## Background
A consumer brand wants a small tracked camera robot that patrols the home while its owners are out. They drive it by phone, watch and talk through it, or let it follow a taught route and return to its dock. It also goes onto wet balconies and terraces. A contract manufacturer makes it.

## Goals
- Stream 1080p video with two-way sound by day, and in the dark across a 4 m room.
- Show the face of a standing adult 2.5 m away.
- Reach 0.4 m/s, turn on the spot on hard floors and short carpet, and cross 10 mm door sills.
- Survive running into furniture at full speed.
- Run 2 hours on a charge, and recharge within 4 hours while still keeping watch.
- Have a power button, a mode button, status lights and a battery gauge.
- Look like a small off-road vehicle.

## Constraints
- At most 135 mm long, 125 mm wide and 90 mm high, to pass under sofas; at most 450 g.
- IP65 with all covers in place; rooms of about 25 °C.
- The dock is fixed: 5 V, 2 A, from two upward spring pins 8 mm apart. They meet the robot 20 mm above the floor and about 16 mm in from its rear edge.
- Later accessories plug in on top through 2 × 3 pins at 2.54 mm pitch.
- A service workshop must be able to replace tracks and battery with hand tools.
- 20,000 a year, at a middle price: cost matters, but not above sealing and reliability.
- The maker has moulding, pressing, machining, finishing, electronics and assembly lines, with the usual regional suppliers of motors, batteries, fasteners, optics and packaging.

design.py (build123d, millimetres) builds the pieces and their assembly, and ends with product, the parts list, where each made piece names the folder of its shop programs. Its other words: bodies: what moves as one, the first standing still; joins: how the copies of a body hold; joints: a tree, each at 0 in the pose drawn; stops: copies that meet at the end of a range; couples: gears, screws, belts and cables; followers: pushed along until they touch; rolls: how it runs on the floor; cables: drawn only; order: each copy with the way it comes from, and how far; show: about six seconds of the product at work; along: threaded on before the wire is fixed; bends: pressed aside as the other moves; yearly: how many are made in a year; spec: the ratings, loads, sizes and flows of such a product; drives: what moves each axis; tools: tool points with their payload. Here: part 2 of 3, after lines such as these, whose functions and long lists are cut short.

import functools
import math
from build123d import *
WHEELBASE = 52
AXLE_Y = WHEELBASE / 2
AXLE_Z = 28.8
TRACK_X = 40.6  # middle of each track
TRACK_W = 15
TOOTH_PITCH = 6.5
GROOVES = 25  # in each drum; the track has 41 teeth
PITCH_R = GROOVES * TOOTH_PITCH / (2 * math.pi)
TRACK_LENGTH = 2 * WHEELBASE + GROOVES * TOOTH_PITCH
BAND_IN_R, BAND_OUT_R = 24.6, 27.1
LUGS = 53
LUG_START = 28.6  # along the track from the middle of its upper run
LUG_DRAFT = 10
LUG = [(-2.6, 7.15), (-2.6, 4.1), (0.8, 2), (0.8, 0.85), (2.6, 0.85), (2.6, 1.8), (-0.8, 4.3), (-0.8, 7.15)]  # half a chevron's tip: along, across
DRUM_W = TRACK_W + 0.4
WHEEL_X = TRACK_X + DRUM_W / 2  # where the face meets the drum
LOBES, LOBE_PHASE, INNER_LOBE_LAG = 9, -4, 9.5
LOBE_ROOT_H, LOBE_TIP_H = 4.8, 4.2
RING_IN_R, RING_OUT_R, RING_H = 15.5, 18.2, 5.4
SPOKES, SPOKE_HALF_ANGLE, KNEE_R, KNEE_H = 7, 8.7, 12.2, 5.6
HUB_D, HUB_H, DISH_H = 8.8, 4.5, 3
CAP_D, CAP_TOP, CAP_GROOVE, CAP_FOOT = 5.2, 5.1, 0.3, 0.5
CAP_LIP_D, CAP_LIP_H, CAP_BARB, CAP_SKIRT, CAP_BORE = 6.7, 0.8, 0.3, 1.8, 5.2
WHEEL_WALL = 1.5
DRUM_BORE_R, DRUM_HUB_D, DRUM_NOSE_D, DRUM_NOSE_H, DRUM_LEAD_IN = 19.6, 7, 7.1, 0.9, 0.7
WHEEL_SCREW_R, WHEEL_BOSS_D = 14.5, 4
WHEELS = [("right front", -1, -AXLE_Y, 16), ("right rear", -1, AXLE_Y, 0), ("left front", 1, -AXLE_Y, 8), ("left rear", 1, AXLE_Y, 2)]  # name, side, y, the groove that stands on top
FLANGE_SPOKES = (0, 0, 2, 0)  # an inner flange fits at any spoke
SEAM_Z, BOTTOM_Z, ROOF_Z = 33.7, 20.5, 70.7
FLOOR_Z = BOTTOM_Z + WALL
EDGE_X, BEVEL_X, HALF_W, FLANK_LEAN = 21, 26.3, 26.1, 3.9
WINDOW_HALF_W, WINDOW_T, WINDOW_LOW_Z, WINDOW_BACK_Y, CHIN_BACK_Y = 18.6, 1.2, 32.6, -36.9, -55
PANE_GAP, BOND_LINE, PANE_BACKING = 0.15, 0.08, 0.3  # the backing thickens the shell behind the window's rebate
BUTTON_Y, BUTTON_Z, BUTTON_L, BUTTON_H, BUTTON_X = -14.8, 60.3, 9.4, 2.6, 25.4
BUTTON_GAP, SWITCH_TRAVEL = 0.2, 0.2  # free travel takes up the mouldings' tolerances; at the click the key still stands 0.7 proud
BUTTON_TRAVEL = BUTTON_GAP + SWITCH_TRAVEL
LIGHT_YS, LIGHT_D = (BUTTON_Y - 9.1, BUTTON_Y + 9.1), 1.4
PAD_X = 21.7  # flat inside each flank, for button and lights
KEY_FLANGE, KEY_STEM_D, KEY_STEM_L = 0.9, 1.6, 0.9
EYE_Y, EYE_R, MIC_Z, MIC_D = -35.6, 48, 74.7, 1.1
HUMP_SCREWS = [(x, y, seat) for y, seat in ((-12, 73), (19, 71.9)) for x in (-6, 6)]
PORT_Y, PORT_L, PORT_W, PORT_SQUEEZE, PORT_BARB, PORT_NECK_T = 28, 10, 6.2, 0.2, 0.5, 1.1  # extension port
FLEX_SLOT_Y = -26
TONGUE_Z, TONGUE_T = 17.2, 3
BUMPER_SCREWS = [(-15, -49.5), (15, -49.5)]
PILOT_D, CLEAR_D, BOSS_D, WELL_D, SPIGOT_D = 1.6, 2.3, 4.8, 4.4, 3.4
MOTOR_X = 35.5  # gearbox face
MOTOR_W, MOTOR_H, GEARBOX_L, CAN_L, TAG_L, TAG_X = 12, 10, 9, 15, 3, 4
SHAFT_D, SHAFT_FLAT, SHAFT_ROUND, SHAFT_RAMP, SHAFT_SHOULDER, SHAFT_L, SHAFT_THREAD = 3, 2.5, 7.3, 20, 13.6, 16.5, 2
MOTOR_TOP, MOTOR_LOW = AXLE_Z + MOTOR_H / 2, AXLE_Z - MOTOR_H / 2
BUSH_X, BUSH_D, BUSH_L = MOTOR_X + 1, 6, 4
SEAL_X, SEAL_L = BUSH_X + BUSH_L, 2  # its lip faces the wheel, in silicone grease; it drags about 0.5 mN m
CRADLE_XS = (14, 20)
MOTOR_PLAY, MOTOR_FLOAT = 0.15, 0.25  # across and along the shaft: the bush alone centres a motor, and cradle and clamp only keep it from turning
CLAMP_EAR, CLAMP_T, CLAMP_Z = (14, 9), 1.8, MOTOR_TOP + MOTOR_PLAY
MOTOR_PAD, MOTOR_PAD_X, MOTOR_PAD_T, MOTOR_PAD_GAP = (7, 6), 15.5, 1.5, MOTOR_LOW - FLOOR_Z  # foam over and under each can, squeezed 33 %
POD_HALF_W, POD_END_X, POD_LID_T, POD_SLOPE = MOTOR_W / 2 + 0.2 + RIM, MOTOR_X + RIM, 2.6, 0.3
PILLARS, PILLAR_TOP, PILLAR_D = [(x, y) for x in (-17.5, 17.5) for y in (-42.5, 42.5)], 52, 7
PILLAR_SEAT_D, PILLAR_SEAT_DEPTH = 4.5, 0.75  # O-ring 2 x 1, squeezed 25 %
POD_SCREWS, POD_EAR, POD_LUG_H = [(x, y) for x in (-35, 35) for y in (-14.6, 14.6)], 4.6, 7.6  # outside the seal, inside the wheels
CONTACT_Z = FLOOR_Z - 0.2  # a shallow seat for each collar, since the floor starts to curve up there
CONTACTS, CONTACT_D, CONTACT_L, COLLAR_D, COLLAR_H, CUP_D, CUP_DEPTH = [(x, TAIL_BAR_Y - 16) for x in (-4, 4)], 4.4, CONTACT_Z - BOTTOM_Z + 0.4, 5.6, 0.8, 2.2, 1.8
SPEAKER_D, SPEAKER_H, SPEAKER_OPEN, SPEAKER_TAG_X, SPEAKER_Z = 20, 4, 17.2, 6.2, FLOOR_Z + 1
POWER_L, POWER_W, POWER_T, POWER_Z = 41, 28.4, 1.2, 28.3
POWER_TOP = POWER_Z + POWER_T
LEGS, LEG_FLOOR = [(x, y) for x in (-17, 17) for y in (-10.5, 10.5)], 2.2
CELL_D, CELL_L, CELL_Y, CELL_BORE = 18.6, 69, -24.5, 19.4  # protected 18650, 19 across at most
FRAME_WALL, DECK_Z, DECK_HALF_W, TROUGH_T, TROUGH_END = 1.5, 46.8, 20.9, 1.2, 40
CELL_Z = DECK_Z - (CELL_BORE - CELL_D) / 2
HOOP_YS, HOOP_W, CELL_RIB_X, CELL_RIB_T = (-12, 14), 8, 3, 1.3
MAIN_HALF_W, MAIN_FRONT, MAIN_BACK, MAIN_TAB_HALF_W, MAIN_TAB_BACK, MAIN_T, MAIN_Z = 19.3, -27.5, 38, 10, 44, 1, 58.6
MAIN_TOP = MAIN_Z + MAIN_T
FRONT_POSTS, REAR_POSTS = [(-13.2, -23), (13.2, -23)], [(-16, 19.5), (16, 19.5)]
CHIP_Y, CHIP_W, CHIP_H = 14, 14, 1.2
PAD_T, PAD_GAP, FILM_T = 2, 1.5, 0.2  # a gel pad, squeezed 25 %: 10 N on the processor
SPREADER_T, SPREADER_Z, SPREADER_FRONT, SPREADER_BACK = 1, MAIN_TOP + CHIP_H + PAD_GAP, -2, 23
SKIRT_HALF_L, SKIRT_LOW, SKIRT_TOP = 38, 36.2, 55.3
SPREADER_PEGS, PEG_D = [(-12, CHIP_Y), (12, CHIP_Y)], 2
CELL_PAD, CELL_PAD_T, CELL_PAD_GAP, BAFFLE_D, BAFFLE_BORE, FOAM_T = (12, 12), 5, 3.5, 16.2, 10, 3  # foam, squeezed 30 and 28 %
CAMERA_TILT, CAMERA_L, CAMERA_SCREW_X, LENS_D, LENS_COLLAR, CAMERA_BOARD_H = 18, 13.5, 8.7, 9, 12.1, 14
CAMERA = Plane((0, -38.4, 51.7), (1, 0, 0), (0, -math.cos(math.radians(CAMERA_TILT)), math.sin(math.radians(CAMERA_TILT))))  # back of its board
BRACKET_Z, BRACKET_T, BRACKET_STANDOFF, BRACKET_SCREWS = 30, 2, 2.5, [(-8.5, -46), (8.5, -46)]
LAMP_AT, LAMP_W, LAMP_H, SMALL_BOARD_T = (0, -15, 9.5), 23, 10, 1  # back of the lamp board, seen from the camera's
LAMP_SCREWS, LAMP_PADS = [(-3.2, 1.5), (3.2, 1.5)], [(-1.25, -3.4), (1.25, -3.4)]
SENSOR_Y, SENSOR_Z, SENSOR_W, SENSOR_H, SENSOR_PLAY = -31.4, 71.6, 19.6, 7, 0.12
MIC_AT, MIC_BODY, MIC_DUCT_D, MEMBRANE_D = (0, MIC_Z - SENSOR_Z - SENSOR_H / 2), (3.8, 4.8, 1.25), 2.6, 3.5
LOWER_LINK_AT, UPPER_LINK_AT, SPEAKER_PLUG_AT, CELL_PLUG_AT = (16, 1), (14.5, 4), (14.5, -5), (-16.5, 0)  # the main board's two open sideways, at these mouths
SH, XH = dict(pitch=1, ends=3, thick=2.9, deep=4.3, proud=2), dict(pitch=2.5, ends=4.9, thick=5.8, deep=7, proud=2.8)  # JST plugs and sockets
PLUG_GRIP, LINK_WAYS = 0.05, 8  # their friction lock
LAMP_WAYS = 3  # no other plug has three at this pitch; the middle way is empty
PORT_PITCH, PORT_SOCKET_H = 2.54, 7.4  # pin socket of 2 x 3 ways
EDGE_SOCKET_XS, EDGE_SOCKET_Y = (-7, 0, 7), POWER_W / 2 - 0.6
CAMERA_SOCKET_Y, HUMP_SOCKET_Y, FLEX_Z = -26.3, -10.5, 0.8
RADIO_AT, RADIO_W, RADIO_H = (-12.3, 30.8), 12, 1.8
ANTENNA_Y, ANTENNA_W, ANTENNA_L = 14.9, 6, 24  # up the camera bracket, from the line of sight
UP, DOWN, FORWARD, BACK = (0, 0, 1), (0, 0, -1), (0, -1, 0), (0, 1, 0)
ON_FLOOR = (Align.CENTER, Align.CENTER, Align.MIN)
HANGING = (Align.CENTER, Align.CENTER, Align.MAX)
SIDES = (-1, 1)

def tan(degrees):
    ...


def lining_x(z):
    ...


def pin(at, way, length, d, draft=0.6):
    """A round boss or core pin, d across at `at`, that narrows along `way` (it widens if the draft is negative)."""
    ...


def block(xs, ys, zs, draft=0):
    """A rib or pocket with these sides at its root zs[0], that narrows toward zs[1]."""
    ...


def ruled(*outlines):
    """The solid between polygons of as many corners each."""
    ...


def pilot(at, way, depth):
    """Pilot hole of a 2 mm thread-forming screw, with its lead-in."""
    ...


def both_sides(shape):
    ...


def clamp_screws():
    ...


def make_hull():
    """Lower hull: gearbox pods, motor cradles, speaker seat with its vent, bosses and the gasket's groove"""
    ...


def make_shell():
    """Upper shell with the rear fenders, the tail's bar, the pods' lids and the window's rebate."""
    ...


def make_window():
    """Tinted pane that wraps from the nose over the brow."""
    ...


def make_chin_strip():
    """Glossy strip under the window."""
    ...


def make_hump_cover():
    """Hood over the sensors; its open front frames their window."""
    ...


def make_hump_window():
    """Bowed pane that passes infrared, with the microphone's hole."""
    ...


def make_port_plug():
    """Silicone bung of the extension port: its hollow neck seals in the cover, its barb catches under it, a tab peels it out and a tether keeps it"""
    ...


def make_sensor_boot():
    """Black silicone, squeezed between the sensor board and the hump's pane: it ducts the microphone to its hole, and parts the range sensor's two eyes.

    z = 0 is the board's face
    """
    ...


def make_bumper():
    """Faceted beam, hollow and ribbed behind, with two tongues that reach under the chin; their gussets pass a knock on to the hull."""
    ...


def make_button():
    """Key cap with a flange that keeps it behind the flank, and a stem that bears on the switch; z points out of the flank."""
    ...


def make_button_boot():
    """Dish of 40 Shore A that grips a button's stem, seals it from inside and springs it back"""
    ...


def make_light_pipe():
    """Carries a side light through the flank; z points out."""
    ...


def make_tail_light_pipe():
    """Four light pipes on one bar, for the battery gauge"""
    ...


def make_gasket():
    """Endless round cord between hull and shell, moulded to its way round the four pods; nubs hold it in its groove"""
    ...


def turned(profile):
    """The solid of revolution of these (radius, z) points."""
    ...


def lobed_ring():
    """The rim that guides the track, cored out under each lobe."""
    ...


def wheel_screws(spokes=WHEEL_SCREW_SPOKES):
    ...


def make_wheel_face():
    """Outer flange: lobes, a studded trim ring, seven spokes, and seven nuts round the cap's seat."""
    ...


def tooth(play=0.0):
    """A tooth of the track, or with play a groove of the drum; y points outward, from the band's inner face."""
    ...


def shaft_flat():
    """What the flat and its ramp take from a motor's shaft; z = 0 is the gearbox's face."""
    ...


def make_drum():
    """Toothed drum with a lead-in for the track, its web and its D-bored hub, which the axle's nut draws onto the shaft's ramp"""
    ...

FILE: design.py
def make_inner_flange():
    """Lobed inner flange; its deep cup centres it in the drum and clears the gearbox pod."""
    floor = -2 * WHEEL_WALL
    with BuildPart() as flange:
        add(lobed_ring().mirror(Plane.XY).moved(Pos(0, 0, -DRUM_W) * Rot(0, 0, -INNER_LOBE_LAG)))
        add(turned([(DRUM_HUB_D / 2 + 0.4, -WHEEL_WALL), (DRUM_BORE_R - 0.75, -WHEEL_WALL), (DRUM_BORE_R - 0.35, -WHEEL_WALL - 0.4), (DRUM_BORE_R - 0.2, -DRUM_W), (DRUM_BORE_R - 0.2, -DRUM_W - 1),
                    (RING_OUT_R, -DRUM_W - 1), (RING_OUT_R - 0.4, floor), (DRUM_HUB_D / 2 + 0.4, floor)]))
        add(pin((0, 0, floor), DOWN, DRUM_W + LOBE_ROOT_H, 2 * (RING_OUT_R - 0.35), -1.2), mode=Mode.SUBTRACT)
        for x, y in wheel_screws(range(SPOKES)):
            add([pin((x, y, floor), UP, WHEEL_WALL, CLEAR_D, 0), pin((x, y, -WHEEL_WALL - 0.4), UP, 1, WHEEL_BOSS_D + 0.2, 0)], mode=Mode.SUBTRACT)
    return flange.part


def make_hub_cap():
    """Soft hub over the axle's nut; its barb snaps behind the face's lip, and a nail under its foot or a blade in the notch lifts it. z = 0 is its seat."""
    top, hub, disc, rim, neck = CAP_TOP - DISH_H, HUB_H - DISH_H, CAP_D / 2, HUB_D / 2, CAP_LIP_D / 2
    outside = [(0, top), (disc - 0.2, top), (disc, top - 0.2), (disc, hub - CAP_GROOVE), (disc + CAP_GROOVE - 0.05, hub - CAP_GROOVE), (disc + CAP_GROOVE, hub), (rim - 0.1, hub), (rim, hub - 0.1), (rim, CAP_FOOT), (rim - CAP_FOOT, 0)]
    skirt = [(neck, 0), (neck, -CAP_LIP_H), (neck + CAP_BARB, -CAP_LIP_H - 0.1), (neck - 0.1, -CAP_SKIRT), (CAP_BORE / 2, -CAP_SKIRT), (CAP_BORE / 2 - 0.05, 0.1), (1.3, 0.9), (0, 0.9)]
    with BuildPart() as cap:
        add(turned(outside + skirt))
    return cap.part


def on_track(run, radius):
    """The place `run` mm along the pitch line from the middle of the upper run, at this radius: x along, y outward."""
    half, run = TRACK_LENGTH / 2, (run + AXLE_Y) % TRACK_LENGTH
    turn, run = 180 * (run // half), run % half
    return Rot(0, 0, turn) * Pos(min(run, WHEELBASE) - AXLE_Y, 0) * Rot(0, 0, -math.degrees(max(run - WHEELBASE, 0) / PITCH_R)) * Pos(0, radius)


def make_track():
    """Endless band with round-tipped teeth inside and chevron lugs outside; x points forward, y up."""
    with BuildPart() as chevron:
        with BuildSketch(Plane.ZX.offset(BAND_OUT_R - AXLE_Z - 0.3)):
            Polygon(*[(across, along) for along, across in LUG], align=None)
            offset(amount=(AXLE_Z - BAND_OUT_R) * tan(LUG_DRAFT), kind=Kind.INTERSECTION)
        extrude(amount=AXLE_Z - BAND_OUT_R + 0.5, dir=(0, 1, 0), taper=LUG_DRAFT)
        mirror(about=Plane.XY)
    with BuildPart() as track:
        with BuildSketch(Plane.XY.offset(-TRACK_W / 2)):
            SlotCenterToCenter(WHEELBASE, 2 * BAND_OUT_R)
            SlotCenterToCenter(WHEELBASE, 2 * BAND_IN_R, mode=Mode.SUBTRACT)
            with Locations(*[on_track(k * TOOTH_PITCH, BAND_IN_R) for k in range(round(TRACK_LENGTH / TOOTH_PITCH))]):
                add(tooth())
        extrude(amount=TRACK_W)
        add([lug.moved(on_track(LUG_START + k * TRACK_LENGTH / LUGS, AXLE_Z)) for k in range(LUGS) for lug in chevron.solids()])
        with BuildSketch():
            SlotCenterToCenter(WHEELBASE, 2 * AXLE_Z)
        extrude(amount=TRACK_W, both=True, mode=Mode.INTERSECT)
    return track.part


# ---------------------------------------------------------------- inside


def make_motor_clamp():
    """Bridges the two motors of an axle; they float between its pads and the floor's, and its tabs keep them from sliding inward."""
    ears = [(side * CLAMP_EAR[0], side * CLAMP_EAR[1]) for side in SIDES]
    can_end = MOTOR_X - GEARBOX_L - CAN_L
    with BuildPart() as clamp:
        with BuildSketch() as plan:
            RectangleRounded(2 * CRADLE_XS[1] + 2, MOTOR_H, 2)
            with Locations(*[(x, y * 2 / 3) for x, y in ears]):
                SlotCenterToCenter(CLAMP_EAR[1] * 2 / 3, 6, rotation=90)
        extrude(amount=CLAMP_T, taper=1)
        add(both_sides(block((can_end - 1.6, can_end - MOTOR_FLOAT), (-2.6, 2.6), (0, -2.2), 2)))
        for grow, zs, mode in ((1, (CLAMP_T, CLAMP_T + 0.6), Mode.ADD), (0.3, (0, MOTOR_PAD_GAP - MOTOR_PLAY), Mode.SUBTRACT)):
            length, width = (size / 2 + grow for size in MOTOR_PAD)
            add(both_sides(block((MOTOR_PAD_X - length, MOTOR_PAD_X + length), (-width, width), zs, 2)), mode=mode)
        add([hole for x, y in ears for hole in (pin((x, y, 0), UP, CLAMP_T, CLEAR_D, 0), pin((x, y, 0), UP, 0.7, SPIGOT_D + 0.3, 3))], mode=Mode.SUBTRACT)
    return clamp.part


def cell_tube(wall, front, back):
    return pin((0, front, DECK_Z), BACK, back - front, CELL_BORE + 2 * wall, 0)


def hoop_slice(y, half_w, z):
    """The room of a hoop above the deck, or of the window that it is moulded through below."""
    return block((-half_w, half_w), (y - HOOP_W / 2, y + HOOP_W / 2), (DECK_Z, z), math.copysign(2, z - DECK_Z))


def make_inner_frame():
    """Trough and two hoops that the 18650 cell slides into from the rear, on four hollow legs, with four posts for the main board."""
    front, bore = CELL_Y - CELL_PAD_GAP, CELL_BORE / 2
    with BuildPart() as trough:
        add(cell_tube(TROUGH_T, front - 3, TROUGH_END + 1) & block((-15, 15), (front - FRAME_WALL, TROUGH_END), (DECK_Z, 30), 1))
        add([hoop_slice(y, 15, 30) for y in HOOP_YS], mode=Mode.SUBTRACT)
    with BuildPart() as frame:
        with BuildSketch(Plane.XY.offset(DECK_Z)) as deck:
            with Locations((0, TROUGH_END)):
                Rectangle(CELL_BORE + 5.6, TROUGH_END - front + 2.5, align=(Align.CENTER, Align.MAX))
            with Locations((0, -16.4)):
                Rectangle(2 * DECK_HALF_W, 20.4)
            with Locations((0, 14.6)):
                Rectangle(2 * DECK_HALF_W, 16.8)
            fillet(deck.vertices(), 1.2)
        extrude(amount=-FRAME_WALL, taper=1)
        add(trough.part)
        add([cell_tube(TROUGH_T, y - HOOP_W, y + HOOP_W) & hoop_slice(y, 15, MAIN_Z) for y in HOOP_YS])
        add(block((-bore, bore), (front - FRAME_WALL, front), (DECK_Z, DECK_Z + CELL_PAD[1] / 2 + 0.5), 0.6))
        add([pin((x, y, POWER_TOP), UP, DECK_Z - 0.5 - POWER_TOP, WELL_D + 2.2, -1) for x, y in LEGS])
        add([pin((x, y, MAIN_Z), DOWN, MAIN_Z - DECK_Z + 0.5, BOSS_D - 0.3, -0.6) for x, y in FRONT_POSTS + REAR_POSTS])
        add(cell_tube(0, front - 1, TROUGH_END + 1).split(PAD_WALL, Keep.TOP), mode=Mode.SUBTRACT)
        add([hoop_slice(y, bore, 30) for y in HOOP_YS], mode=Mode.SUBTRACT)
        add([pin((x, y, POWER_TOP + LEG_FLOOR), UP, 16, WELL_D, -1).fuse(pin((x, y, POWER_TOP), UP, 3, CLEAR_D, 0), pin((x, y, POWER_TOP), UP, 0.7, SPIGOT_D + 0.2, 3)) for x, y in LEGS], mode=Mode.SUBTRACT)
        add([hole for x, y in FRONT_POSTS + REAR_POSTS for hole in (pilot((x, y, MAIN_Z), DOWN, 6), pin((x, y, DECK_Z - FRAME_WALL), UP, 6, 2.3, 1))], mode=Mode.SUBTRACT)
    return frame.part


def make_camera_bracket():
    """A plate with bosses for camera and lamp board and a bar for the antenna, that leans back on two slotted toes; z is the line of sight."""
    front, top, from_body = -BRACKET_STANDOFF, BRACKET_Z + BRACKET_T, CAMERA.location.inverse()
    bosses = [((side * CAMERA_SCREW_X, 0), 0) for side in SIDES] + [((x, LAMP_AT[1] + y), LAMP_AT[2]) for x, y in LAMP_SCREWS]
    x, y = BRACKET_SCREWS[1]
    toe = ruled(*[[(x - 3.3, y + 5.6, z), (x - 3.1, y - 3.5, z), (x + 3.1, y - 3.5, z), (x + 3.3, y + 5.6, z)] for z in (BRACKET_Z, top)])
    slot = ruled(*[[(x - CLEAR_D / 2, y, z), (x - CLEAR_D / 2 - 0.15, y - 4, z), (x + CLEAR_D / 2 + 0.15, y - 4, z), (x + CLEAR_D / 2, y, z)] for z in (BRACKET_Z, top)])
    with BuildPart() as bracket:
        with BuildSketch(Plane.XY.offset(front - BRACKET_T)):
            with Locations((0, ANTENNA_Y + ANTENNA_W / 2 + 0.2)):
                RectangleRounded(ANTENNA_L + 0.8, 44.6, 0.6, align=(Align.CENTER, Align.MAX))
        extrude(amount=BRACKET_T, taper=1)
        add(block((-7.5, 7.5), (4.5, ANTENNA_Y - ANTENNA_W / 2 - 0.2), (front - BRACKET_T, front), -1), mode=Mode.SUBTRACT)  # for the camera's flat cable
        split(bisect_by=Plane(from_body * Pos(0, 0, BRACKET_Z)), keep=Keep.TOP)
        add([foot.moved(from_body) for foot in both_sides(toe.cut(slot, pin((x, y, BRACKET_Z), UP, BRACKET_T, CLEAR_D, 0)))])
        add([pin((*at, high), DOWN, high - front, BOSS_D - 0.6, -0.8) for at, high in bosses])
        add([pin((*at, front - BRACKET_T), DOWN, 1.5, BOSS_D - 0.6, 1) for at, high in bosses if not high])
        add([pilot((*at, high), DOWN, 6.5) for at, high in bosses] + [pin((*at, front - BRACKET_T), UP, 6, 2.2, 1) for at, high in bosses if high], mode=Mode.SUBTRACT)
    return bracket.part


def make_heat_spreader():
    """Aluminium saddle that takes the processor's heat past the cell, into both flanks of the shell."""
    t, top = SPREADER_T, SPREADER_Z + SPREADER_T
    arch = lambda inset, z: [(side * (lining_x(height) - BOND_LINE - inset), height) for side, height in ((1, SEAM_Z), (1, z), (-1, z), (-1, SEAM_Z))]
    with BuildPart() as spreader:
        for inset, z, radius, mode in ((0, top, 2 * t, Mode.ADD), (t, SPREADER_Z, t, Mode.SUBTRACT)):
            with BuildSketch(Plane.XZ) as section:
                Polygon(*arch(inset, z), align=None)
                fillet(section.vertices().group_by(Axis.Y)[-1], radius)
            extrude(amount=SKIRT_HALF_L + 1, both=True, mode=mode)
        with BuildSketch(Plane.YZ) as flank:
            Polygon((SKIRT_HALF_L, SKIRT_LOW), (SKIRT_HALF_L, SKIRT_TOP), (SPREADER_BACK, SKIRT_TOP), (SPREADER_BACK, top + 2), (SPREADER_FRONT, top + 2), (SPREADER_FRONT, SKIRT_TOP), (-SKIRT_HALF_L, SKIRT_TOP), (-SKIRT_HALF_L, SKIRT_LOW), align=None)
            fillet(flank.vertices(), 1)
        extrude(amount=HALF_W, both=True, mode=Mode.INTERSECT)
        add([pin((x, y, SPREADER_Z), UP, t, PEG_D + 0.2, 0) for x, y in SPREADER_PEGS], mode=Mode.SUBTRACT)
    return spreader.part


def make_charging_contact():
    """Gilt stud under the tail that meets the dock's spring pin, with a solder cup for its leads; z = 0 is under its collar."""
    with BuildPart() as contact:
        Cylinder(CONTACT_D / 2, CONTACT_L, align=HANGING)
        fillet(contact.edges().sort_by(Axis.Z)[0], 0.4)
        Cylinder(COLLAR_D / 2, COLLAR_H, align=ON_FLOOR)
        with Locations((0, 0, COLLAR_H)):
            Hole(CUP_D / 2, CUP_DEPTH)
    return contact.part


def flat_pad(length, width, thickness):
    with BuildPart() as pad:
        with BuildSketch():
            RectangleRounded(length, width, 1)
        extrude(amount=thickness)
    return pad.part


def make_thermal_pad():
    return flat_pad(CHIP_W, CHIP_W, PAD_T)


def make_cell_pad():
    return flat_pad(*CELL_PAD, CELL_PAD_T)


def make_motor_pad():
    return flat_pad(*MOTOR_PAD, MOTOR_PAD_T)


def make_light_baffle():
    """Foam ring that keeps the lamps' reflection in the window out of the lens."""
    with BuildPart() as baffle:
        Cylinder(BAFFLE_D / 2, FOAM_T, align=ON_FLOOR)
        Hole(BAFFLE_BORE / 2)
    return baffle.part


def board(corners, radius, thickness, holes=(), hole_d=0):
    with BuildPart() as bare:
        with BuildSketch() as outline:
            Polygon(*corners, align=None)
            fillet(outline.vertices(), radius)
        extrude(amount=thickness)
        if holes:
            with Locations(*holes):
                Hole(hole_d / 2)
    return bare.part


def oblong(length, width):
    return [(-length / 2, -width / 2), (length / 2, -width / 2), (length / 2, width / 2), (-length / 2, width / 2)]


def make_power_board():
    return board(oblong(POWER_L, POWER_W), 2, POWER_T, LEGS, SPIGOT_D + 0.4)


def make_main_board():
    left = [(MAIN_HALF_W, MAIN_FRONT), (MAIN_HALF_W, MAIN_BACK), (MAIN_TAB_HALF_W, MAIN_BACK), (MAIN_TAB_HALF_W, MAIN_TAB_BACK)]
    return board(left + [(-x, y) for x, y in left[::-1]], 1.2, MAIN_T, FRONT_POSTS + REAR_POSTS, 2.2)


def make_lamp_board():
    return board(oblong(LAMP_W, LAMP_H), 1, SMALL_BOARD_T, LAMP_SCREWS, 2.2)


def make_sensor_board():
    return board(oblong(SENSOR_W, SENSOR_H), 1, SMALL_BOARD_T)


# ---------------------------------------------------------------- bought parts


def make_gearmotor():
    """N20 motor, open gearbox and suppressor; z = 0 is the gearbox's face."""
    end = -GEARBOX_L - CAN_L
    with BuildPart() as motor:
        Box(MOTOR_W, MOTOR_H, 1.5, align=HANGING)
        with Locations((0, 0, 1 - GEARBOX_L)):
            Box(MOTOR_W, MOTOR_H, 1, align=HANGING)
        with Locations(*[(side * (MOTOR_W / 2 - 1.1), side * (1.1 - MOTOR_H / 2), -0.5) for side in SIDES]):
            Cylinder(1, GEARBOX_L - 1, align=HANGING)  # posts between the plates
        with Locations((-1.8, -1.8, 0.8 - GEARBOX_L)):
            Cylinder(2.9, 3.2, align=ON_FLOOR)  # middle gears
        Cylinder(2, 0.8, align=ON_FLOOR)
        Cylinder(SHAFT_D / 2 + 0.03, 4, mode=Mode.SUBTRACT)
        with BuildSketch(Plane.XY.offset(-GEARBOX_L)):
            Circle(MOTOR_W / 2)
            Rectangle(MOTOR_W + 1, MOTOR_H, mode=Mode.INTERSECT)
        extrude(amount=-CAN_L)
        with Locations((0, 0, end)):
            Cylinder(2.5, 1, align=HANGING)  # rear bearing
            with Locations((-TAG_X, 0), (TAG_X, 0)):
                Box(0.4, 1.8, TAG_L, align=HANGING)
            with Locations((0, -3.6)):
                Box(3.2, 1.6, 1, align=HANGING)  # 100 nF across the tags
    return motor.part


def make_motor_shaft():
    """The gearmotor's last gear and solid shaft: round through bush and seal, ramped down to the flat in the drum, with an M2 end."""
    with BuildPart() as shaft:
        with Locations((0, 0, -4.5)):
            Cylinder(SHAFT_D / 2, SHAFT_SHOULDER + 4.5, align=ON_FLOOR)
        chamfer(shaft.edges().sort_by(Axis.Z)[-1], 0.3)
        add(shaft_flat(), mode=Mode.SUBTRACT)
        thread, root = SHAFT_THREAD / 2, SHAFT_THREAD / 2 - 0.2
        add(turned([(0, SHAFT_SHOULDER), (root, SHAFT_SHOULDER), (root, SHAFT_SHOULDER + 0.2), (thread, SHAFT_SHOULDER + 0.4), (thread, SHAFT_L - 0.2), (root, SHAFT_L), (0, SHAFT_L)]))
        with BuildSketch(Plane.XY.offset(-4.5)):
            Circle(3.3)
            with PolarLocations(3.5, 22):
                Rectangle(0.9, 0.5)
        extrude(amount=2.8)
    return shaft.part


def make_bush():
    with BuildPart() as bush:
        Cylinder(BUSH_D / 2, BUSH_L, align=ON_FLOOR)
        Hole(SHAFT_D / 2 + 0.015)
        chamfer(bush.edges().filter_by(GeomType.CIRCLE), 0.2)
    return bush.part


def make_shaft_seal():
    """Springless lip seal, as sold: its rim is larger than its seat, and its lip smaller than the shaft."""
    rim, lip = BUSH_D / 2 + 0.08, SHAFT_D / 2 - 0.1
    with BuildPart() as seal:
        add(turned([(lip + 0.3, 0), (rim - 0.2, 0), (rim, 0.3), (rim, SEAL_L), (rim - 0.6, SEAL_L), (rim - 0.7, 0.7), (lip + 0.6, 0.7), (lip + 0.4, SEAL_L - 0.2), (lip, SEAL_L - 0.4), (lip + 0.2, 0.6)]))
    return seal.part


def make_axle_nut():
    """ISO 10511 M2, with its nylon ring."""
    with BuildPart() as nut:
        with BuildSketch():
            RegularPolygon(2, 6, major_radius=False)
        extrude(amount=1.6)
        add(turned([(0, 0), (2, 0), (2.4, 0.3), (2.4, 1.3), (2, 1.6), (0, 1.6)]), mode=Mode.INTERSECT)
        with Locations((0, 0, 1.6)):
            Cone(1.9, 1.6, 0.6, align=ON_FLOOR)
        Hole(SHAFT_THREAD / 2)
    return nut.part


def make_o_ring(bore, cord=1):
    with BuildPart() as ring:
        Torus((bore + cord) / 2, cord / 2)
    return ring.part


def make_screw(d, length, head_d, head_h, point):
    """Pan head with a cross recess; z = 0 is under the head."""
    with BuildPart() as screw:
        add(turned([(0, -length), (0.2, -length), (d / 2, point - length), (d / 2, 0), (head_d / 2, 0), (head_d / 2, 0.55 * head_h), (head_d / 3, head_h), (0, head_h)]))
        with BuildSketch(Plane.XY.offset(head_h)):
            Rectangle(head_d / 2, 0.4)
            Rectangle(0.4, head_d / 2)
        extrude(amount=-head_h / 2, mode=Mode.SUBTRACT)
    return screw.part


def make_cell():
    """18650 cell and its protection board in a sleeve."""
    with BuildPart() as cell:
        Cylinder(CELL_D / 2, CELL_L, align=ON_FLOOR)
        fillet(cell.edges().filter_by(GeomType.CIRCLE), 0.8)
    return cell.part


def make_speaker():
    """z = 0 is the rim; the sound leaves toward -z."""
    r = SPEAKER_D / 2
    with BuildPart() as speaker:
        add(turned([(0, 0.5), (3.6, 1.3), (r - 1.6, 0.5), (r - 1.6, 0), (r, 0), (r, 1), (r - 1.9, 1), (7.7, 2.5), (5, 2.5), (5, SPEAKER_H - 0.4), (4.6, SPEAKER_H), (0, SPEAKER_H)]))
        with Locations((SPEAKER_TAG_X, 0, 2.5)):
            Box(1.7, 3.8, 0.6, align=ON_FLOOR)  # solder pads
    return speaker.part


def make_membrane(d):
    with BuildPart() as membrane:
        Cylinder(d / 2, FILM_T, align=ON_FLOOR)
    return membrane.part


def make_camera():
    """Sensor board, lens holder with the filter's coil, and M8 lens; z is the line of sight."""
    with BuildPart() as camera:
        with BuildSketch():
            RectangleRounded(22, CAMERA_BOARD_H, 1.5)
            with Locations((-CAMERA_SCREW_X, 0), (CAMERA_SCREW_X, 0)):
                Circle(1.1, mode=Mode.SUBTRACT)
        extrude(amount=1)
        Box(12, 12, 7.5, align=ON_FLOOR)
        with Locations((0, -7, 2)):
            Box(8, 3, 4.5, align=ON_FLOOR)
        Cylinder(6, LENS_COLLAR, align=ON_FLOOR)
        Cylinder(LENS_D / 2, CAMERA_L, align=ON_FLOOR)
        add(pin((0, 0, CAMERA_L), DOWN, 0.5, 6.5, 60), mode=Mode.SUBTRACT)
    return camera.part


def make_package(length, width, height):
    with BuildPart() as package:
        Box(length, width, height, align=ON_FLOOR)
    return package.part


def plug_nose(ways, pitch, ends, thick, deep, proud, grip=0.0):
    """The part of a plug that enters its socket, with the key that lets it in one way only."""
    with BuildPart() as nose:
        with Locations((0, 0, 1)):
            Box((ways - 1) * pitch + ends - 1 + grip, thick - 1.1, deep - 1, align=ON_FLOOR)
            with Locations((0, thick / 2 - 0.55)):
                Box(0.8, 0.5, deep - 1, align=ON_FLOOR)
    return nose.part


def make_socket(ways, kind):
    """It opens toward +z."""
    with BuildPart() as socket:
        Box((ways - 1) * kind["pitch"] + kind["ends"], kind["thick"], kind["deep"], align=ON_FLOOR)
        add(plug_nose(ways, **kind), mode=Mode.SUBTRACT)
    return socket.part


def make_plug(ways, kind):
    with BuildPart() as plug:
        add(plug_nose(ways, **kind, grip=PLUG_GRIP))
        with Locations((0, 0, kind["deep"])):
            Box((ways - 1) * kind["pitch"] + kind["ends"], kind["thick"] - 0.6, kind["proud"], align=ON_FLOOR)
    return plug.part


def make_port_socket():
    """Pin socket of 2 x 3 ways; one is blocked, as a key."""
    with BuildPart() as socket:
        Box(3 * PORT_PITCH, 2 * PORT_PITCH, PORT_SOCKET_H, align=ON_FLOOR)
        with BuildSketch(Plane.XY.offset(PORT_SOCKET_H)):
            with Locations(*GridLocations(PORT_PITCH, PORT_PITCH, 3, 2).local_locations[:-1]):
                Rectangle(1, 1)
        extrude(amount=-6, mode=Mode.SUBTRACT)
    return socket.part


def make_flex_socket(ways):
    """Flip-lock socket, 0.5 mm pitch; its mouth is at y = 0."""
    with BuildPart() as socket:
        Box(ways / 2 + 4.1, 5.6, 2, align=(Align.CENTER, Align.MIN, Align.MIN))
        with Locations((0, 0, FLEX_Z)):
            Box(ways / 2 + 0.6, 6, 0.4, mode=Mode.SUBTRACT)
    return socket.part


def make_switch():
    """Side-push tactile switch; x = 0 is the plunger's tip."""
    with BuildPart() as switch:
        with Locations((-2.15, 0)):
            Box(2.9, 3.5, 1.4, align=ON_FLOOR)
        with Locations((-0.7, 0, 0.7)):
            Box(2 * (1 + SWITCH_TRAVEL), 1.76, 0.86, mode=Mode.SUBTRACT)
    return switch.part


def make_switch_plunger():
    with BuildPart() as plunger:
        with Locations((-0.85, 0, 0.7)):
            Box(1.7, 1.7, 0.8)
    return plunger.part


# ---------------------------------------------------------------- places


def facing(at, way, across=None):
    return Plane(origin=at, x_dir=across, z_dir=way).location


def axle(side, y, x, groove=0):
    return facing((side * x, y, AXLE_Z), (side, 0, 0), (0, side, 0)) * Rot(0, 0, groove * 360 / GROOVES)


def in_flank(side, y):
    return facing((side * PAD_X, y, BUTTON_Z), (side, 0, 0), (0, side, 0))


LAMP = Plane(CAMERA.location * Pos(*LAMP_AT))
HUBS = [axle(side, y, WHEEL_X, groove) for _, side, y, groove in WHEELS]
EDGE_SOCKETS = [(x, end) for end in SIDES for x in EDGE_SOCKET_XS]  # front: motor, lamps, motor; rear: motor, dock, motor
EDGE_WIRE_Z = POWER_TOP + SH["thick"] / 2
EDGE_PLACES = [facing((x, end * (EDGE_SOCKET_Y - SH["deep"]), EDGE_WIRE_Z), (0, end, 0), (-end, 0, 0)) for x, end in EDGE_SOCKETS]
DOCK_PLACE, LAMP_SOCKET_PLACE = EDGE_PLACES.pop(4), EDGE_PLACES.pop(1)
SIDE_WIRE_Z = MAIN_Z - SH["thick"] / 2
UPPER_LINK_PLACE, SPEAKER_PLACE = (facing((x - SH["deep"], y, SIDE_WIRE_Z), (1, 0, 0), (0, -1, 0)) for x, y in (UPPER_LINK_AT, SPEAKER_PLUG_AT))

LOWER_LINK_PLACE, CELL_PLACE = (facing((*at, POWER_TOP), UP, (0, 1, 0)) for at in (LOWER_LINK_AT, CELL_PLUG_AT))
SWITCH_X = PAD_X - KEY_FLANGE - KEY_STEM_L - BUTTON_GAP
SWITCH_PLACES = [facing((side * SWITCH_X, BUTTON_Y, MAIN_TOP), UP, (side, 0, 0)) for side in SIDES]
ANTENNA_PLACE = CAMERA.location * facing((0, ANTENNA_Y, -BRACKET_STANDOFF - BRACKET_T), DOWN, (1, 0, 0))
SENSOR_PLACE = facing((0, SENSOR_Y, SENSOR_Z + SENSOR_H / 2), FORWARD, (1, 0, 0))
PAD_WALL = Plane((0, CELL_Y - CELL_PAD_GAP, DECK_Z), (1, 0, 0), (0, 1, tan(0.6)))
POD_SCREW_Z = SEAM_Z + POD_LID_T + POD_SLOPE / 4

if __name__ == "__main__":
    face, drum, flange, cap, track = make_wheel_face(), make_drum(), make_inner_flange(), make_hub_cap(), make_track()
    motor, shaft, bush, clamp, contact = make_gearmotor(), make_motor_shaft(), make_bush(), make_motor_clamp(), make_charging_contact()
    motor_pad = make_motor_pad()
    button, boot, pipe, switch, plunger = make_button(), make_button_boot(), make_light_pipe(), make_switch(), make_switch_plunger()
    short_screw, long_screw, axle_nut = make_screw(2, 6, 3.8, 1.66, 1.6), make_screw(2, 8, 3.8, 1.66, 1.6), make_axle_nut()
    shaft_seal, pillar_seal = make_shaft_seal(), make_o_ring(2)
    socket_2, plug_2, link_socket, link_plug = make_socket(2, SH), make_plug(2, SH), make_socket(LINK_WAYS, SH), make_plug(LINK_WAYS, SH)
    assembly = Compound(children=[
        Location() * make_hull(),  # Hull-1
        Location() * make_shell(),  # Shell-1
        Location() * make_gasket(),  # Gasket-1
        Location() * make_window(),  # Window-1
        Location() * make_chin_strip(),  # Chin strip-1
        Location() * make_hump_cover(),  # Hump cover-1
        Location() * make_hump_window(),  # Hump window-1
        Location() * make_port_plug(),  # Port plug-1
        Location() * make_bumper(),  # Bumper-1
        Location() * make_tail_light_pipe(),  # Tail light pipe-1
        *[in_flank(side, BUTTON_Y) * button for side in SIDES],  # Button
        *[in_flank(side, BUTTON_Y) * boot for side in SIDES],  # Button boot
        *[in_flank(side, y) * pipe for side in SIDES for y in LIGHT_YS],  # Light pipe
        *[hub * face for hub in HUBS],  # Wheel face
        *[hub * drum for hub in HUBS],  # Drum
        *[hub * Rot(0, 0, spoke * 360 / SPOKES) * flange for hub, spoke in zip(HUBS, FLANGE_SPOKES)],  # Inner flange
        *[hub * Pos(0, 0, DISH_H) * cap for hub in HUBS],  # Hub cap
        *[hub * facing((x, y, -2 * WHEEL_WALL), DOWN) * short_screw for hub in HUBS for x, y in wheel_screws()],  # Wheel screw
        *[hub * Pos(0, 0, DRUM_NOSE_H) * axle_nut for hub in HUBS],  # Axle nut
        *[axle(-1, 0, -side * TRACK_X) * track for side in SIDES],  # Track
        *[axle(side, y, MOTOR_X) * motor for _, side, y, _ in WHEELS],  # Gearmotor
        *[axle(side, y, MOTOR_X, groove) * shaft for _, side, y, groove in WHEELS],  # Motor shaft
        *[axle(side, y, BUSH_X) * bush for _, side, y, _ in WHEELS],  # Bush
        *[axle(side, y, SEAL_X) * shaft_seal for _, side, y, _ in WHEELS],  # Shaft seal
        *[Pos(0, y, CLAMP_Z) * clamp for y in (-AXLE_Y, AXLE_Y)],  # Motor clamp
        *[Pos(side * MOTOR_PAD_X, y, z) * motor_pad for z in (MOTOR_TOP + MOTOR_PAD_GAP - MOTOR_PAD_T, FLOOR_Z) for y in (-AXLE_Y, AXLE_Y) for side in SIDES],  # Motor pad
        *[Pos(x, y, CLAMP_Z + CLAMP_T) * short_screw for x, y in clamp_screws()],  # Clamp screw
        *[Pos(x, y, CONTACT_Z) * contact for x, y in CONTACTS],  # Charging contact
        Pos(0, 0, FLOOR_Z) * make_membrane(SPEAKER_OPEN - 0.4),  # Speaker membrane-1
        Pos(0, 0, SPEAKER_Z) * make_speaker(),  # Speaker-1
        Pos(0, 0, POWER_Z) * make_power_board(),  # Power board-1
        *[place * socket_2 for place in EDGE_PLACES + [SPEAKER_PLACE]],  # Edge socket
        *[place * plug_2 for place in EDGE_PLACES + [SPEAKER_PLACE]],  # Two-way plug
        LAMP_SOCKET_PLACE * make_socket(LAMP_WAYS, SH),  # Lamp socket-1
        LAMP_SOCKET_PLACE * make_plug(LAMP_WAYS, SH),  # Lamp plug-1
        DOCK_PLACE * make_socket(4, SH),  # Dock socket-1
        DOCK_PLACE * make_plug(4, SH),  # Dock plug-1
        LOWER_LINK_PLACE * link_socket,  # Lower link socket-1
        UPPER_LINK_PLACE * link_socket,  # Upper link socket-1
        *[place * link_plug for place in (LOWER_LINK_PLACE, UPPER_LINK_PLACE)],  # Link plug
        CELL_PLACE * make_socket(3, XH),  # Cell socket-1
        CELL_PLACE * make_plug(3, XH),  # Cell plug-1
        Location() * make_inner_frame(),  # Inner frame-1
        *[Pos(x, y, POWER_TOP + LEG_FLOOR) * long_screw for x, y in LEGS],  # Frame screw
        facing((0, CELL_Y, CELL_Z), BACK) * make_cell(),  # Cell-1
        PAD_WALL.location * make_cell_pad(),  # Cell pad-1
        Pos(0, 0, MAIN_Z) * make_main_board(),  # Main board-1
        Pos(0, CHIP_Y, MAIN_TOP) * make_package(CHIP_W, CHIP_W, CHIP_H),  # Processor-1
        Pos(*RADIO_AT, MAIN_TOP) * make_package(RADIO_W, RADIO_W, RADIO_H),  # Radio module-1
        Pos(0, PORT_Y, MAIN_TOP) * make_port_socket(),  # Port socket-1
        Pos(0, CAMERA_SOCKET_Y, MAIN_TOP) * make_flex_socket(24),  # Camera socket-1
        Pos(0, HUMP_SOCKET_Y, MAIN_TOP) * make_flex_socket(6),  # Hump socket-1
        *[place * switch for place in SWITCH_PLACES],  # Switch
        *[place * plunger for place in SWITCH_PLACES],  # Switch plunger
        Pos(0, CHIP_Y, SPREADER_Z - PAD_T) * make_thermal_pad(),  # Thermal pad-1
        Location() * make_heat_spreader(),  # Heat spreader-1
        *[Pos(x, y, MAIN_TOP) * short_screw for x, y in FRONT_POSTS + REAR_POSTS],  # Board screw
        CAMERA.location * make_camera_bracket(),  # Camera bracket-1
        *[Pos(x, y, BRACKET_Z + BRACKET_T) * long_screw for x, y in BRACKET_SCREWS],  # Bracket screw
        CAMERA.location * make_camera(),  # Camera-1
        *[CAMERA.location * Pos(side * CAMERA_SCREW_X, 0, 1) * short_screw for side in SIDES],  # Camera screw
        CAMERA.location * Pos(0, 0, LENS_COLLAR) * make_light_baffle(),  # Light baffle-1
        LAMP.location * make_lamp_board(),  # Lamp board-1
        *[LAMP.location * Pos(x, y, SMALL_BOARD_T) * short_screw for x, y in LAMP_SCREWS],  # Lamp screw
        SENSOR_PLACE * make_sensor_board(),  # Sensor board-1
        SENSOR_PLACE * Pos(0, 0, SMALL_BOARD_T) * make_sensor_boot(),  # Sensor boot-1
        facing((0, EYE_Y + WINDOW_T + 0.03, MIC_Z), (0, 1, 0)) * make_membrane(MEMBRANE_D),  # Microphone membrane-1
        ANTENNA_PLACE * make_package(ANTENNA_L, ANTENNA_W, FILM_T),  # Antenna-1
        *[Pos(x, y, seat) * short_screw for x, y, seat in HUMP_SCREWS],  # Hump screw
        *[Pos(x, y, PILLAR_TOP - PILLAR_SEAT_DEPTH / 2) * pillar_seal for x, y in PILLARS],  # Pillar seal
        *[facing((x, y, PILLAR_TOP - 2.5), DOWN) * long_screw for x, y in PILLARS],  # Shell screw
        *[Pos(x, y, POD_SCREW_Z) * long_screw for x, y in POD_SCREWS],  # Pod screw
        *[facing((x, y, TONGUE_Z), DOWN) * long_screw for x, y in BUMPER_SCREWS],  # Bumper screw
    ])


def copies(name, *numbers):
    """Names of these copies of a piece; with one number, of the first so many."""
    return [f"{name}-{n}" for n in (range(1, numbers[0] + 1) if len(numbers) == 1 else numbers)]


def made(folder, material, finish, **more):
    return {"folder": folder, "material": material, "finish": finish, **more}


def bought(name, material, finish, grams, **more):
    return {"bought": name, "material": material, "finish": finish, "grams": grams, **more}


def put(names, way, travel=20):
    return {"put": [names] if isinstance(names, str) else names, "from": list(way), "travel": travel}


def wire(d, colour, *points):
    """Each point is a place, or a place and the way the wire runs there."""
    return {"d": d, "finish": f"{colour} plastic", "through": [["body", *map(list, p)] if len(p) == 2 else ["body", list(p)] for p in points]}


def into_side_plug(mouth, dy):
    """A lead's last bend, up the flank and into a plug under the main board."""
    x, y = mouth[0] + SH["proud"], mouth[1] + dy
    return ((SIDE_RUN_X, y, SIDE_WIRE_Z - 4), UP), ((x, y, SIDE_WIRE_Z), (-1, 0, 0))


def side_steps(side, front, rear):
    """Two wheels are built up on a pair of pegs, and the track slides onto their drums before the faces go on."""
    out, wheels = (side, 0, 0), (front, rear)
    return {"group": f"side {front}", "steps": [
        {"put": copies("Inner flange", *wheels)},
        put(copies("Drum", *wheels), out),
        put(f"Track-{rear // 2}", out),
        put(copies("Wheel face", *wheels), out, 10),
        put([f"Wheel screw-{n}" for n in range(3 * front - 2, 3 * rear + 1)], (-side, 0, 0), 25)]}


def folded_flex():
    """The hump's flat cable, creased to fold up between the roof and the main board; its stiff end runs straight into the socket."""
    runs = [(FOLD_TOP - k * FOLD_PITCH, (-1) ** k) for k in range(6)]
    folds = [((0, FOLD_YS[way > 0] + dy * way, z - dz), heading) for z, way in runs[:-1]
             for dy, dz, heading in ((0, 0, (0, way, 0)), (FOLD_PITCH / 2, FOLD_PITCH / 2, DOWN), (0, FOLD_PITCH, (0, -way, 0)))]
    low, mouth, turn_y = runs[-1][0], MAIN_TOP + FLEX_Z, HUMP_SOCKET_Y - 6.5
    return [((0, SENSOR_Y, MIC_Z + 1), (0, 1, -0.3)), ((0, FLEX_SLOT_Y, ROOF_Z), DOWN), ((0, FLEX_SLOT_Y + 2.5, FOLD_TOP), BACK), *folds,
            ((0, turn_y, low), FORWARD), ((0, turn_y - (low - mouth) / 2, (low + mouth) / 2), DOWN), ((0, turn_y, mouth), BACK), ((0, HUMP_SOCKET_Y, mouth), BACK)]


SIGHT = tuple(CAMERA.z_dir)
GREY, WHEEL_GREY, BLACK = "#3f4143 plastic", "#3b3c3e plastic", "#151517 plastic"
GEARMOTOR = "micro metal gear motor N20, 3 V, 200 rpm, 0.6 A stall, 3 x 16.5 D shaft with an M2 end, to order, 100 nF suppressor"
SWITCH = "side-push tactile switch 3.5 x 2.9, surface mount, 1.6 N, 0.2 travel"
PLUG_Y, SH_H = EDGE_SOCKET_Y + SH["proud"], SH["deep"] + SH["proud"]
SIDE_RUN_X, COAX_Z = 20, MAIN_TOP + RADIO_H + 0.3
FOLD_YS, FOLD_TOP, FOLD_PITCH = (-22, -5), 68.2, 1.1
LINK_COLOURS = ("red", "red", "yellow", "green", "blue", "white", "black", "black")
TAG_AT = MOTOR_X - GEARBOX_L - CAN_L - TAG_L * 0.7
PAIR = ((-0.5, "red"), (0.5, "black"))
MOTOR_LEADS = {1: "red", -1: "black"}  # on every motor red runs from way 1 to the plus tag, so the two of a track turn the same way
NUMBERED = list(enumerate(WHEELS, 1))
BUTTONS = [(1, "mode", -1), (2, "power", 1)]

product = {
    "name": "Tracked home patrol camera robot",
    "yearly": 20000,
    "pieces": {
        "Hull": made("hull", "PC-ABS", GREY),
        "Shell": made("shell", "PC-ABS", GREY),
        "Gasket": made("gasket", "silicone", "orange rubber"),
        "Window": made("window", "PC", "#0d0d0f gloss plastic"),
        "Chin strip": made("chin_strip", "PC", "#0d0d0f gloss plastic"),
        "Hump cover": made("hump_cover", "PC-ABS", "#4a4c4e plastic"),
        "Hump window": made("hump_window", "PC", "#34363a gloss plastic"),
        "Port plug": made("port_plug", "silicone", "#3f4143 rubber"),
        "Bumper": made("bumper", "PC-ABS", "#6d7276 plastic"),
        "Sensor boot": made("sensor_boot", "silicone", "black rubber"),
        "Tail light pipe": made("tail_light_pipe", "PC", "clear"),
        "Button": made("button", "ABS", "#55575a plastic"),
        "Button boot": made("button_boot", "rubber EPDM", "black rubber"),
        "Light pipe": made("light_pipe", "PC", "#62d626 plastic"),  # clear, and green only when lit
        "Wheel face": made("wheel_face", "ABS", WHEEL_GREY),
        "Drum": made("drum", "acetal (POM)", BLACK),
        "Inner flange": made("inner_flange", "ABS", WHEEL_GREY),
        "Hub cap": made("hub_cap", "TPE", "#55575a plastic"),
        "Track": made("track", "rubber EPDM", "#3a3f42 rubber"),
        "Motor clamp": made("motor_clamp", "PA6-GF30", BLACK),
        "Inner frame": made("inner_frame", "ABS", "light grey plastic"),
        "Camera bracket": made("camera_bracket", "ABS", BLACK),
        "Heat spreader": made("heat_spreader", "aluminium 1050-H14", "aluminium"),
        "Charging contact": made("charging_contact", "brass C260", "gold"),
        "Thermal pad": made("thermal_pad", "silicone", "light blue rubber"),  # filled gel of 3 W/mK
        "Cell pad": made("cell_pad", "foam", "black foam"),
        "Motor pad": made("motor_pad", "foam", "black foam"),
        "Light baffle": made("light_baffle", "foam", "black foam"),
        "Power board": made("power_board", "FR4", "green"),
        "Main board": made("main_board", "FR4", "green"),
        "Lamp board": made("lamp_board", "FR4", "black"),
        "Sensor board": made("sensor_board", "FR4", "black"),
        "Gearmotor": bought(GEARMOTOR, "steel", "zinc steel", 8.5),
        "Motor shaft": bought(GEARMOTOR, "steel", "steel", 1.5, threads=[{"male": True, "d": SHAFT_THREAD, "pitch": 0.4, "from": [0, 0, SHAFT_SHOULDER], "to": [0, 0, SHAFT_L]}]),
        "Bush": bought("sintered bronze bush 3 x 6 x 4", "sintered bronze SINT-A50, oil-soaked", "bronze", 0.56),  # in a synthetic oil that spares PC-ABS
        "Shaft seal": bought("rotary lip seal 3 x 6 x 2, springless", "rubber NBR", "black rubber", 0.05),
        "Pillar seal": {"bought": "ORING 2x1", "material": "rubber NBR"},
        **{f"{where} screw": {"bought": "TAPPING 2x6"} for where in ("Wheel", "Clamp", "Board", "Camera", "Lamp", "Hump")},
        **{f"{where} screw": {"bought": "TAPPING 2x8"} for where in ("Frame", "Bracket", "Shell", "Pod", "Bumper")},
        "Axle nut": {"bought": "ISO10511 M2"},  # it and all screws outside the seal are stainless
        "Cell": bought("lithium-ion battery 18650, 3.7 V 2000 mAh, 4 A, with protection board and NTC thermistor, three leads", "steel", "blue plastic", 46),
        "Speaker": bought("film-cone loudspeaker 20 x 4, 8 ohm, 0.5 W steady, 1 W peak", "steel", "zinc steel", 2.5),
        "Speaker membrane": bought("acoustic vent 17 mm, porous membrane on a self-adhesive PET ring, IP67", "PET", "white", 0.03),
        "Microphone membrane": bought("acoustic vent 3.5 mm, porous membrane on a self-adhesive PET ring, IP67", "PET", "black", 0.01),
        "Camera": bought("camera module 2 MP 1080p, MIPI flat cable, 120 degree M8 lens, switched infrared filter, 3.3 V 0.3 W", "plastic", BLACK, 4),
        "Processor": bought("processor, four Cortex-A7 cores at 1.2 GHz with 512 MB in its package, BGA-256 14 x 14, 1.3 W", "epoxy", BLACK, 0.5),
        "Radio module": bought("Wi-Fi 2.4 and 5 GHz and Bluetooth 4.2 module 12 x 12, SDIO, U.FL socket, 3.3 V 0.5 W", "nickel silver", "steel", 0.6),
        "Antenna": bought("flexible antenna 2.4 and 5 GHz, 24 x 6, self-adhesive, with coaxial lead and U.FL plug", "polyimide", "#b5651d plastic", 0.2),
        "Switch": bought(SWITCH, "plastic", "steel", 0.04),
        "Switch plunger": bought(SWITCH, "plastic", BLACK, 0.01),
        "Edge socket": bought("JST SH socket, 2 ways, side entry, 1 A", "PA6", "ivory plastic", 0.05),
        "Lamp socket": bought("JST SH socket, 3 ways, side entry, 1 A", "PA6", "ivory plastic", 0.06),
        "Dock socket": bought("JST SH socket, 4 ways, side entry, 1 A", "PA6", "ivory plastic", 0.08),
        "Port socket": bought("pin socket 2 x 3, 2.54 mm, 7.4 high, surface mount, one way blocked, 3 A", "PA6", BLACK, 0.45),
        "Lower link socket": bought("JST SH socket, 8 ways, top entry, 1 A", "PA6", "ivory plastic", 0.13),
        "Upper link socket": bought("JST SH socket, 8 ways, side entry, 1 A", "PA6", "ivory plastic", 0.13),
        "Cell socket": bought("JST XH socket, 3 ways, top entry, 3 A", "PA6", "ivory plastic", 0.3),
        "Two-way plug": bought("JST SH plug, 2 ways, keyed, 1 A", "PBT", "white plastic", 0.03),
        "Lamp plug": bought("JST SH plug, 3 ways, keyed, 1 A", "PBT", "white plastic", 0.04),
        "Dock plug": bought("JST SH plug, 4 ways, keyed, 1 A", "PBT", "white plastic", 0.05),
        "Link plug": bought("JST SH plug, 8 ways, keyed, 1 A", "PBT", "white plastic", 0.09),
        "Cell plug": bought("JST XH plug, 3 ways, keyed, 3 A", "PA6", "white plastic", 0.3),
        "Camera socket": bought("flat cable socket FH12, 24 ways, 0.5 mm", "PA6", "ivory plastic", 0.25),
        "Hump socket": bought("flat cable socket FH12, 6 ways, 0.5 mm", "PA6", "ivory plastic", 0.1),
    },
    "bodies": {
        "body": ["Hull-1"],
        **{f"{name} wheel": [f"{piece}-{n}" for piece in ("Drum", "Wheel face", "Inner flange", "Hub cap", "Motor shaft", "Axle nut")] + copies("Wheel screw", 3 * n - 2, 3 * n - 1, 3 * n) for n, (name, *_) in NUMBERED},
        **{f"{name} {body}": [f"{piece}-{n}"] for n, name, _ in BUTTONS for body, piece in (("button", "Button"), ("plunger", "Switch plunger"))},
    },
    "joins": [
        # The hump and its window lie in a sealant that can be cut open; pads, membranes and antenna are self-adhesive; the heat spreader lies in a heat-conducting adhesive.
        *[[piece, "Shell-1", "glue"] for piece in ["Window-1", "Hump cover-1", "Hump window-1", "Sensor board-1", "Tail light pipe-1", "Heat spreader-1", *copies("Light pipe", 4), *copies("Button boot", 2)]],
        *[[piece, "Hull-1", "glue"] for piece in ["Chin strip-1", "Speaker membrane-1", "Speaker-1", *copies("Charging contact", 2), *copies("Motor pad", 5, 6, 7, 8)]],
        ["Hump window-1", "Hump cover-1", "glue"],
        ["Microphone membrane-1", "Hump window-1", "glue"],
        ["Port plug-1", "Hump cover-1", "snap"],
        ["Thermal pad-1", "Heat spreader-1", "glue"],
        ["Light baffle-1", "Camera-1", "glue"],
        ["Sensor boot-1", "Sensor board-1", "glue"],
        ["Antenna-1", "Camera bracket-1", "glue"],
        ["Cell pad-1", "Inner frame-1", "glue"],
        *[[f"Motor pad-{n}", f"Motor clamp-{(n + 1) // 2}", "glue"] for n in range(1, 5)],
        *[[piece, "Hull-1", "press"] for piece in copies("Bush", 4) + copies("Shaft seal", 4)],
        *[[f"Hub cap-{n}", f"Wheel face-{n}", "snap"] for n, _ in NUMBERED],
        *[[piece, "Power board-1", "solder"] for piece in [*copies("Edge socket", 4), "Lamp socket-1", "Dock socket-1", "Lower link socket-1", "Cell socket-1"]],
        *[[piece, "Main board-1", "solder"] for piece in ["Processor-1", "Radio module-1", "Upper link socket-1", "Edge socket-5", "Port socket-1", "Camera socket-1", "Hump socket-1", *copies("Switch", 2)]],
        *[[plug, socket, "press"] for plug, socket in zip([*copies("Two-way plug", 5), "Lamp plug-1", "Dock plug-1", *copies("Link plug", 2), "Cell plug-1"], [*copies("Edge socket", 5), "Lamp socket-1", "Dock socket-1", "Lower link socket-1", "Upper link socket-1", "Cell socket-1"])],  # friction locks
    ],
    "joints": [
        *[{"name": name, "type": "hinge", "on": "body", "moves": f"{name} wheel", "at": [side * TRACK_X, y, AXLE_Z], "axis": [1, 0, 0]} for name, side, y, _ in WHEELS],
        *[{"name": name, "type": "slide", "on": "body", "moves": f"{name} button", "at": [side * PAD_X, BUTTON_Y, BUTTON_Z], "axis": [-side, 0, 0], "range": [0, BUTTON_TRAVEL]} for _, name, side in BUTTONS],
        *[{"name": f"{name} switch", "type": "slide", "on": "body", "moves": f"{name} plunger", "at": [side * SWITCH_X, BUTTON_Y, MAIN_TOP + 0.7], "axis": [-side, 0, 0], "range": [0, SWITCH_TRAVEL]} for _, name, side in BUTTONS],
    ],
    # A button's stem pushes its switch's plunger, and stops when that bottoms.
    "followers": [{"joint": f"{name} switch", "between": [f"Switch plunger-{n}", f"Button-{n}"], "toward": -1} for n, name, _ in BUTTONS],
    "stops": [stop for n, name, _ in BUTTONS for stop in (
        {"joint": name, "at": 0, "between": [f"Button-{n}", "Shell-1"]},
        {"joint": name, "at": BUTTON_TRAVEL, "between": [f"Button-{n}", f"Switch plunger-{n}"]},
        {"joint": f"{name} switch", "at": SWITCH_TRAVEL, "between": [f"Switch plunger-{n}", f"Switch-{n}"]})],
    "bends": [[f"Button boot-{n}", f"Button-{n}"] for n in (1, 2)],
    "couples": [
        {"follows": "right rear", "drive": "right front", "between": ["Drum-2", "Drum-1"], "belt": "Track-1"},
        {"follows": "left rear", "drive": "left front", "between": ["Drum-4", "Drum-3"], "belt": "Track-2"},
    ],
    "drives": [{"joint": name, "by": [f"Gearmotor-{n}", f"Motor shaft-{n}"], "rated": 0.015, "peak": 0.06, "speed": 1110} for n, (name, *_) in NUMBERED],
    "tools": [{"on": "Camera-1", "at": list(CAMERA.from_local_coords((0, 0, CAMERA_L))), "payload_kg": 0}],
    # The drums roll on their tracks, not on the floor, and it steers by running the two at different speeds
    "rolls": {"along": list(FORWARD), "wheels": [[name, f"Drum-{n}"] for n, (name, *_) in NUMBERED]},
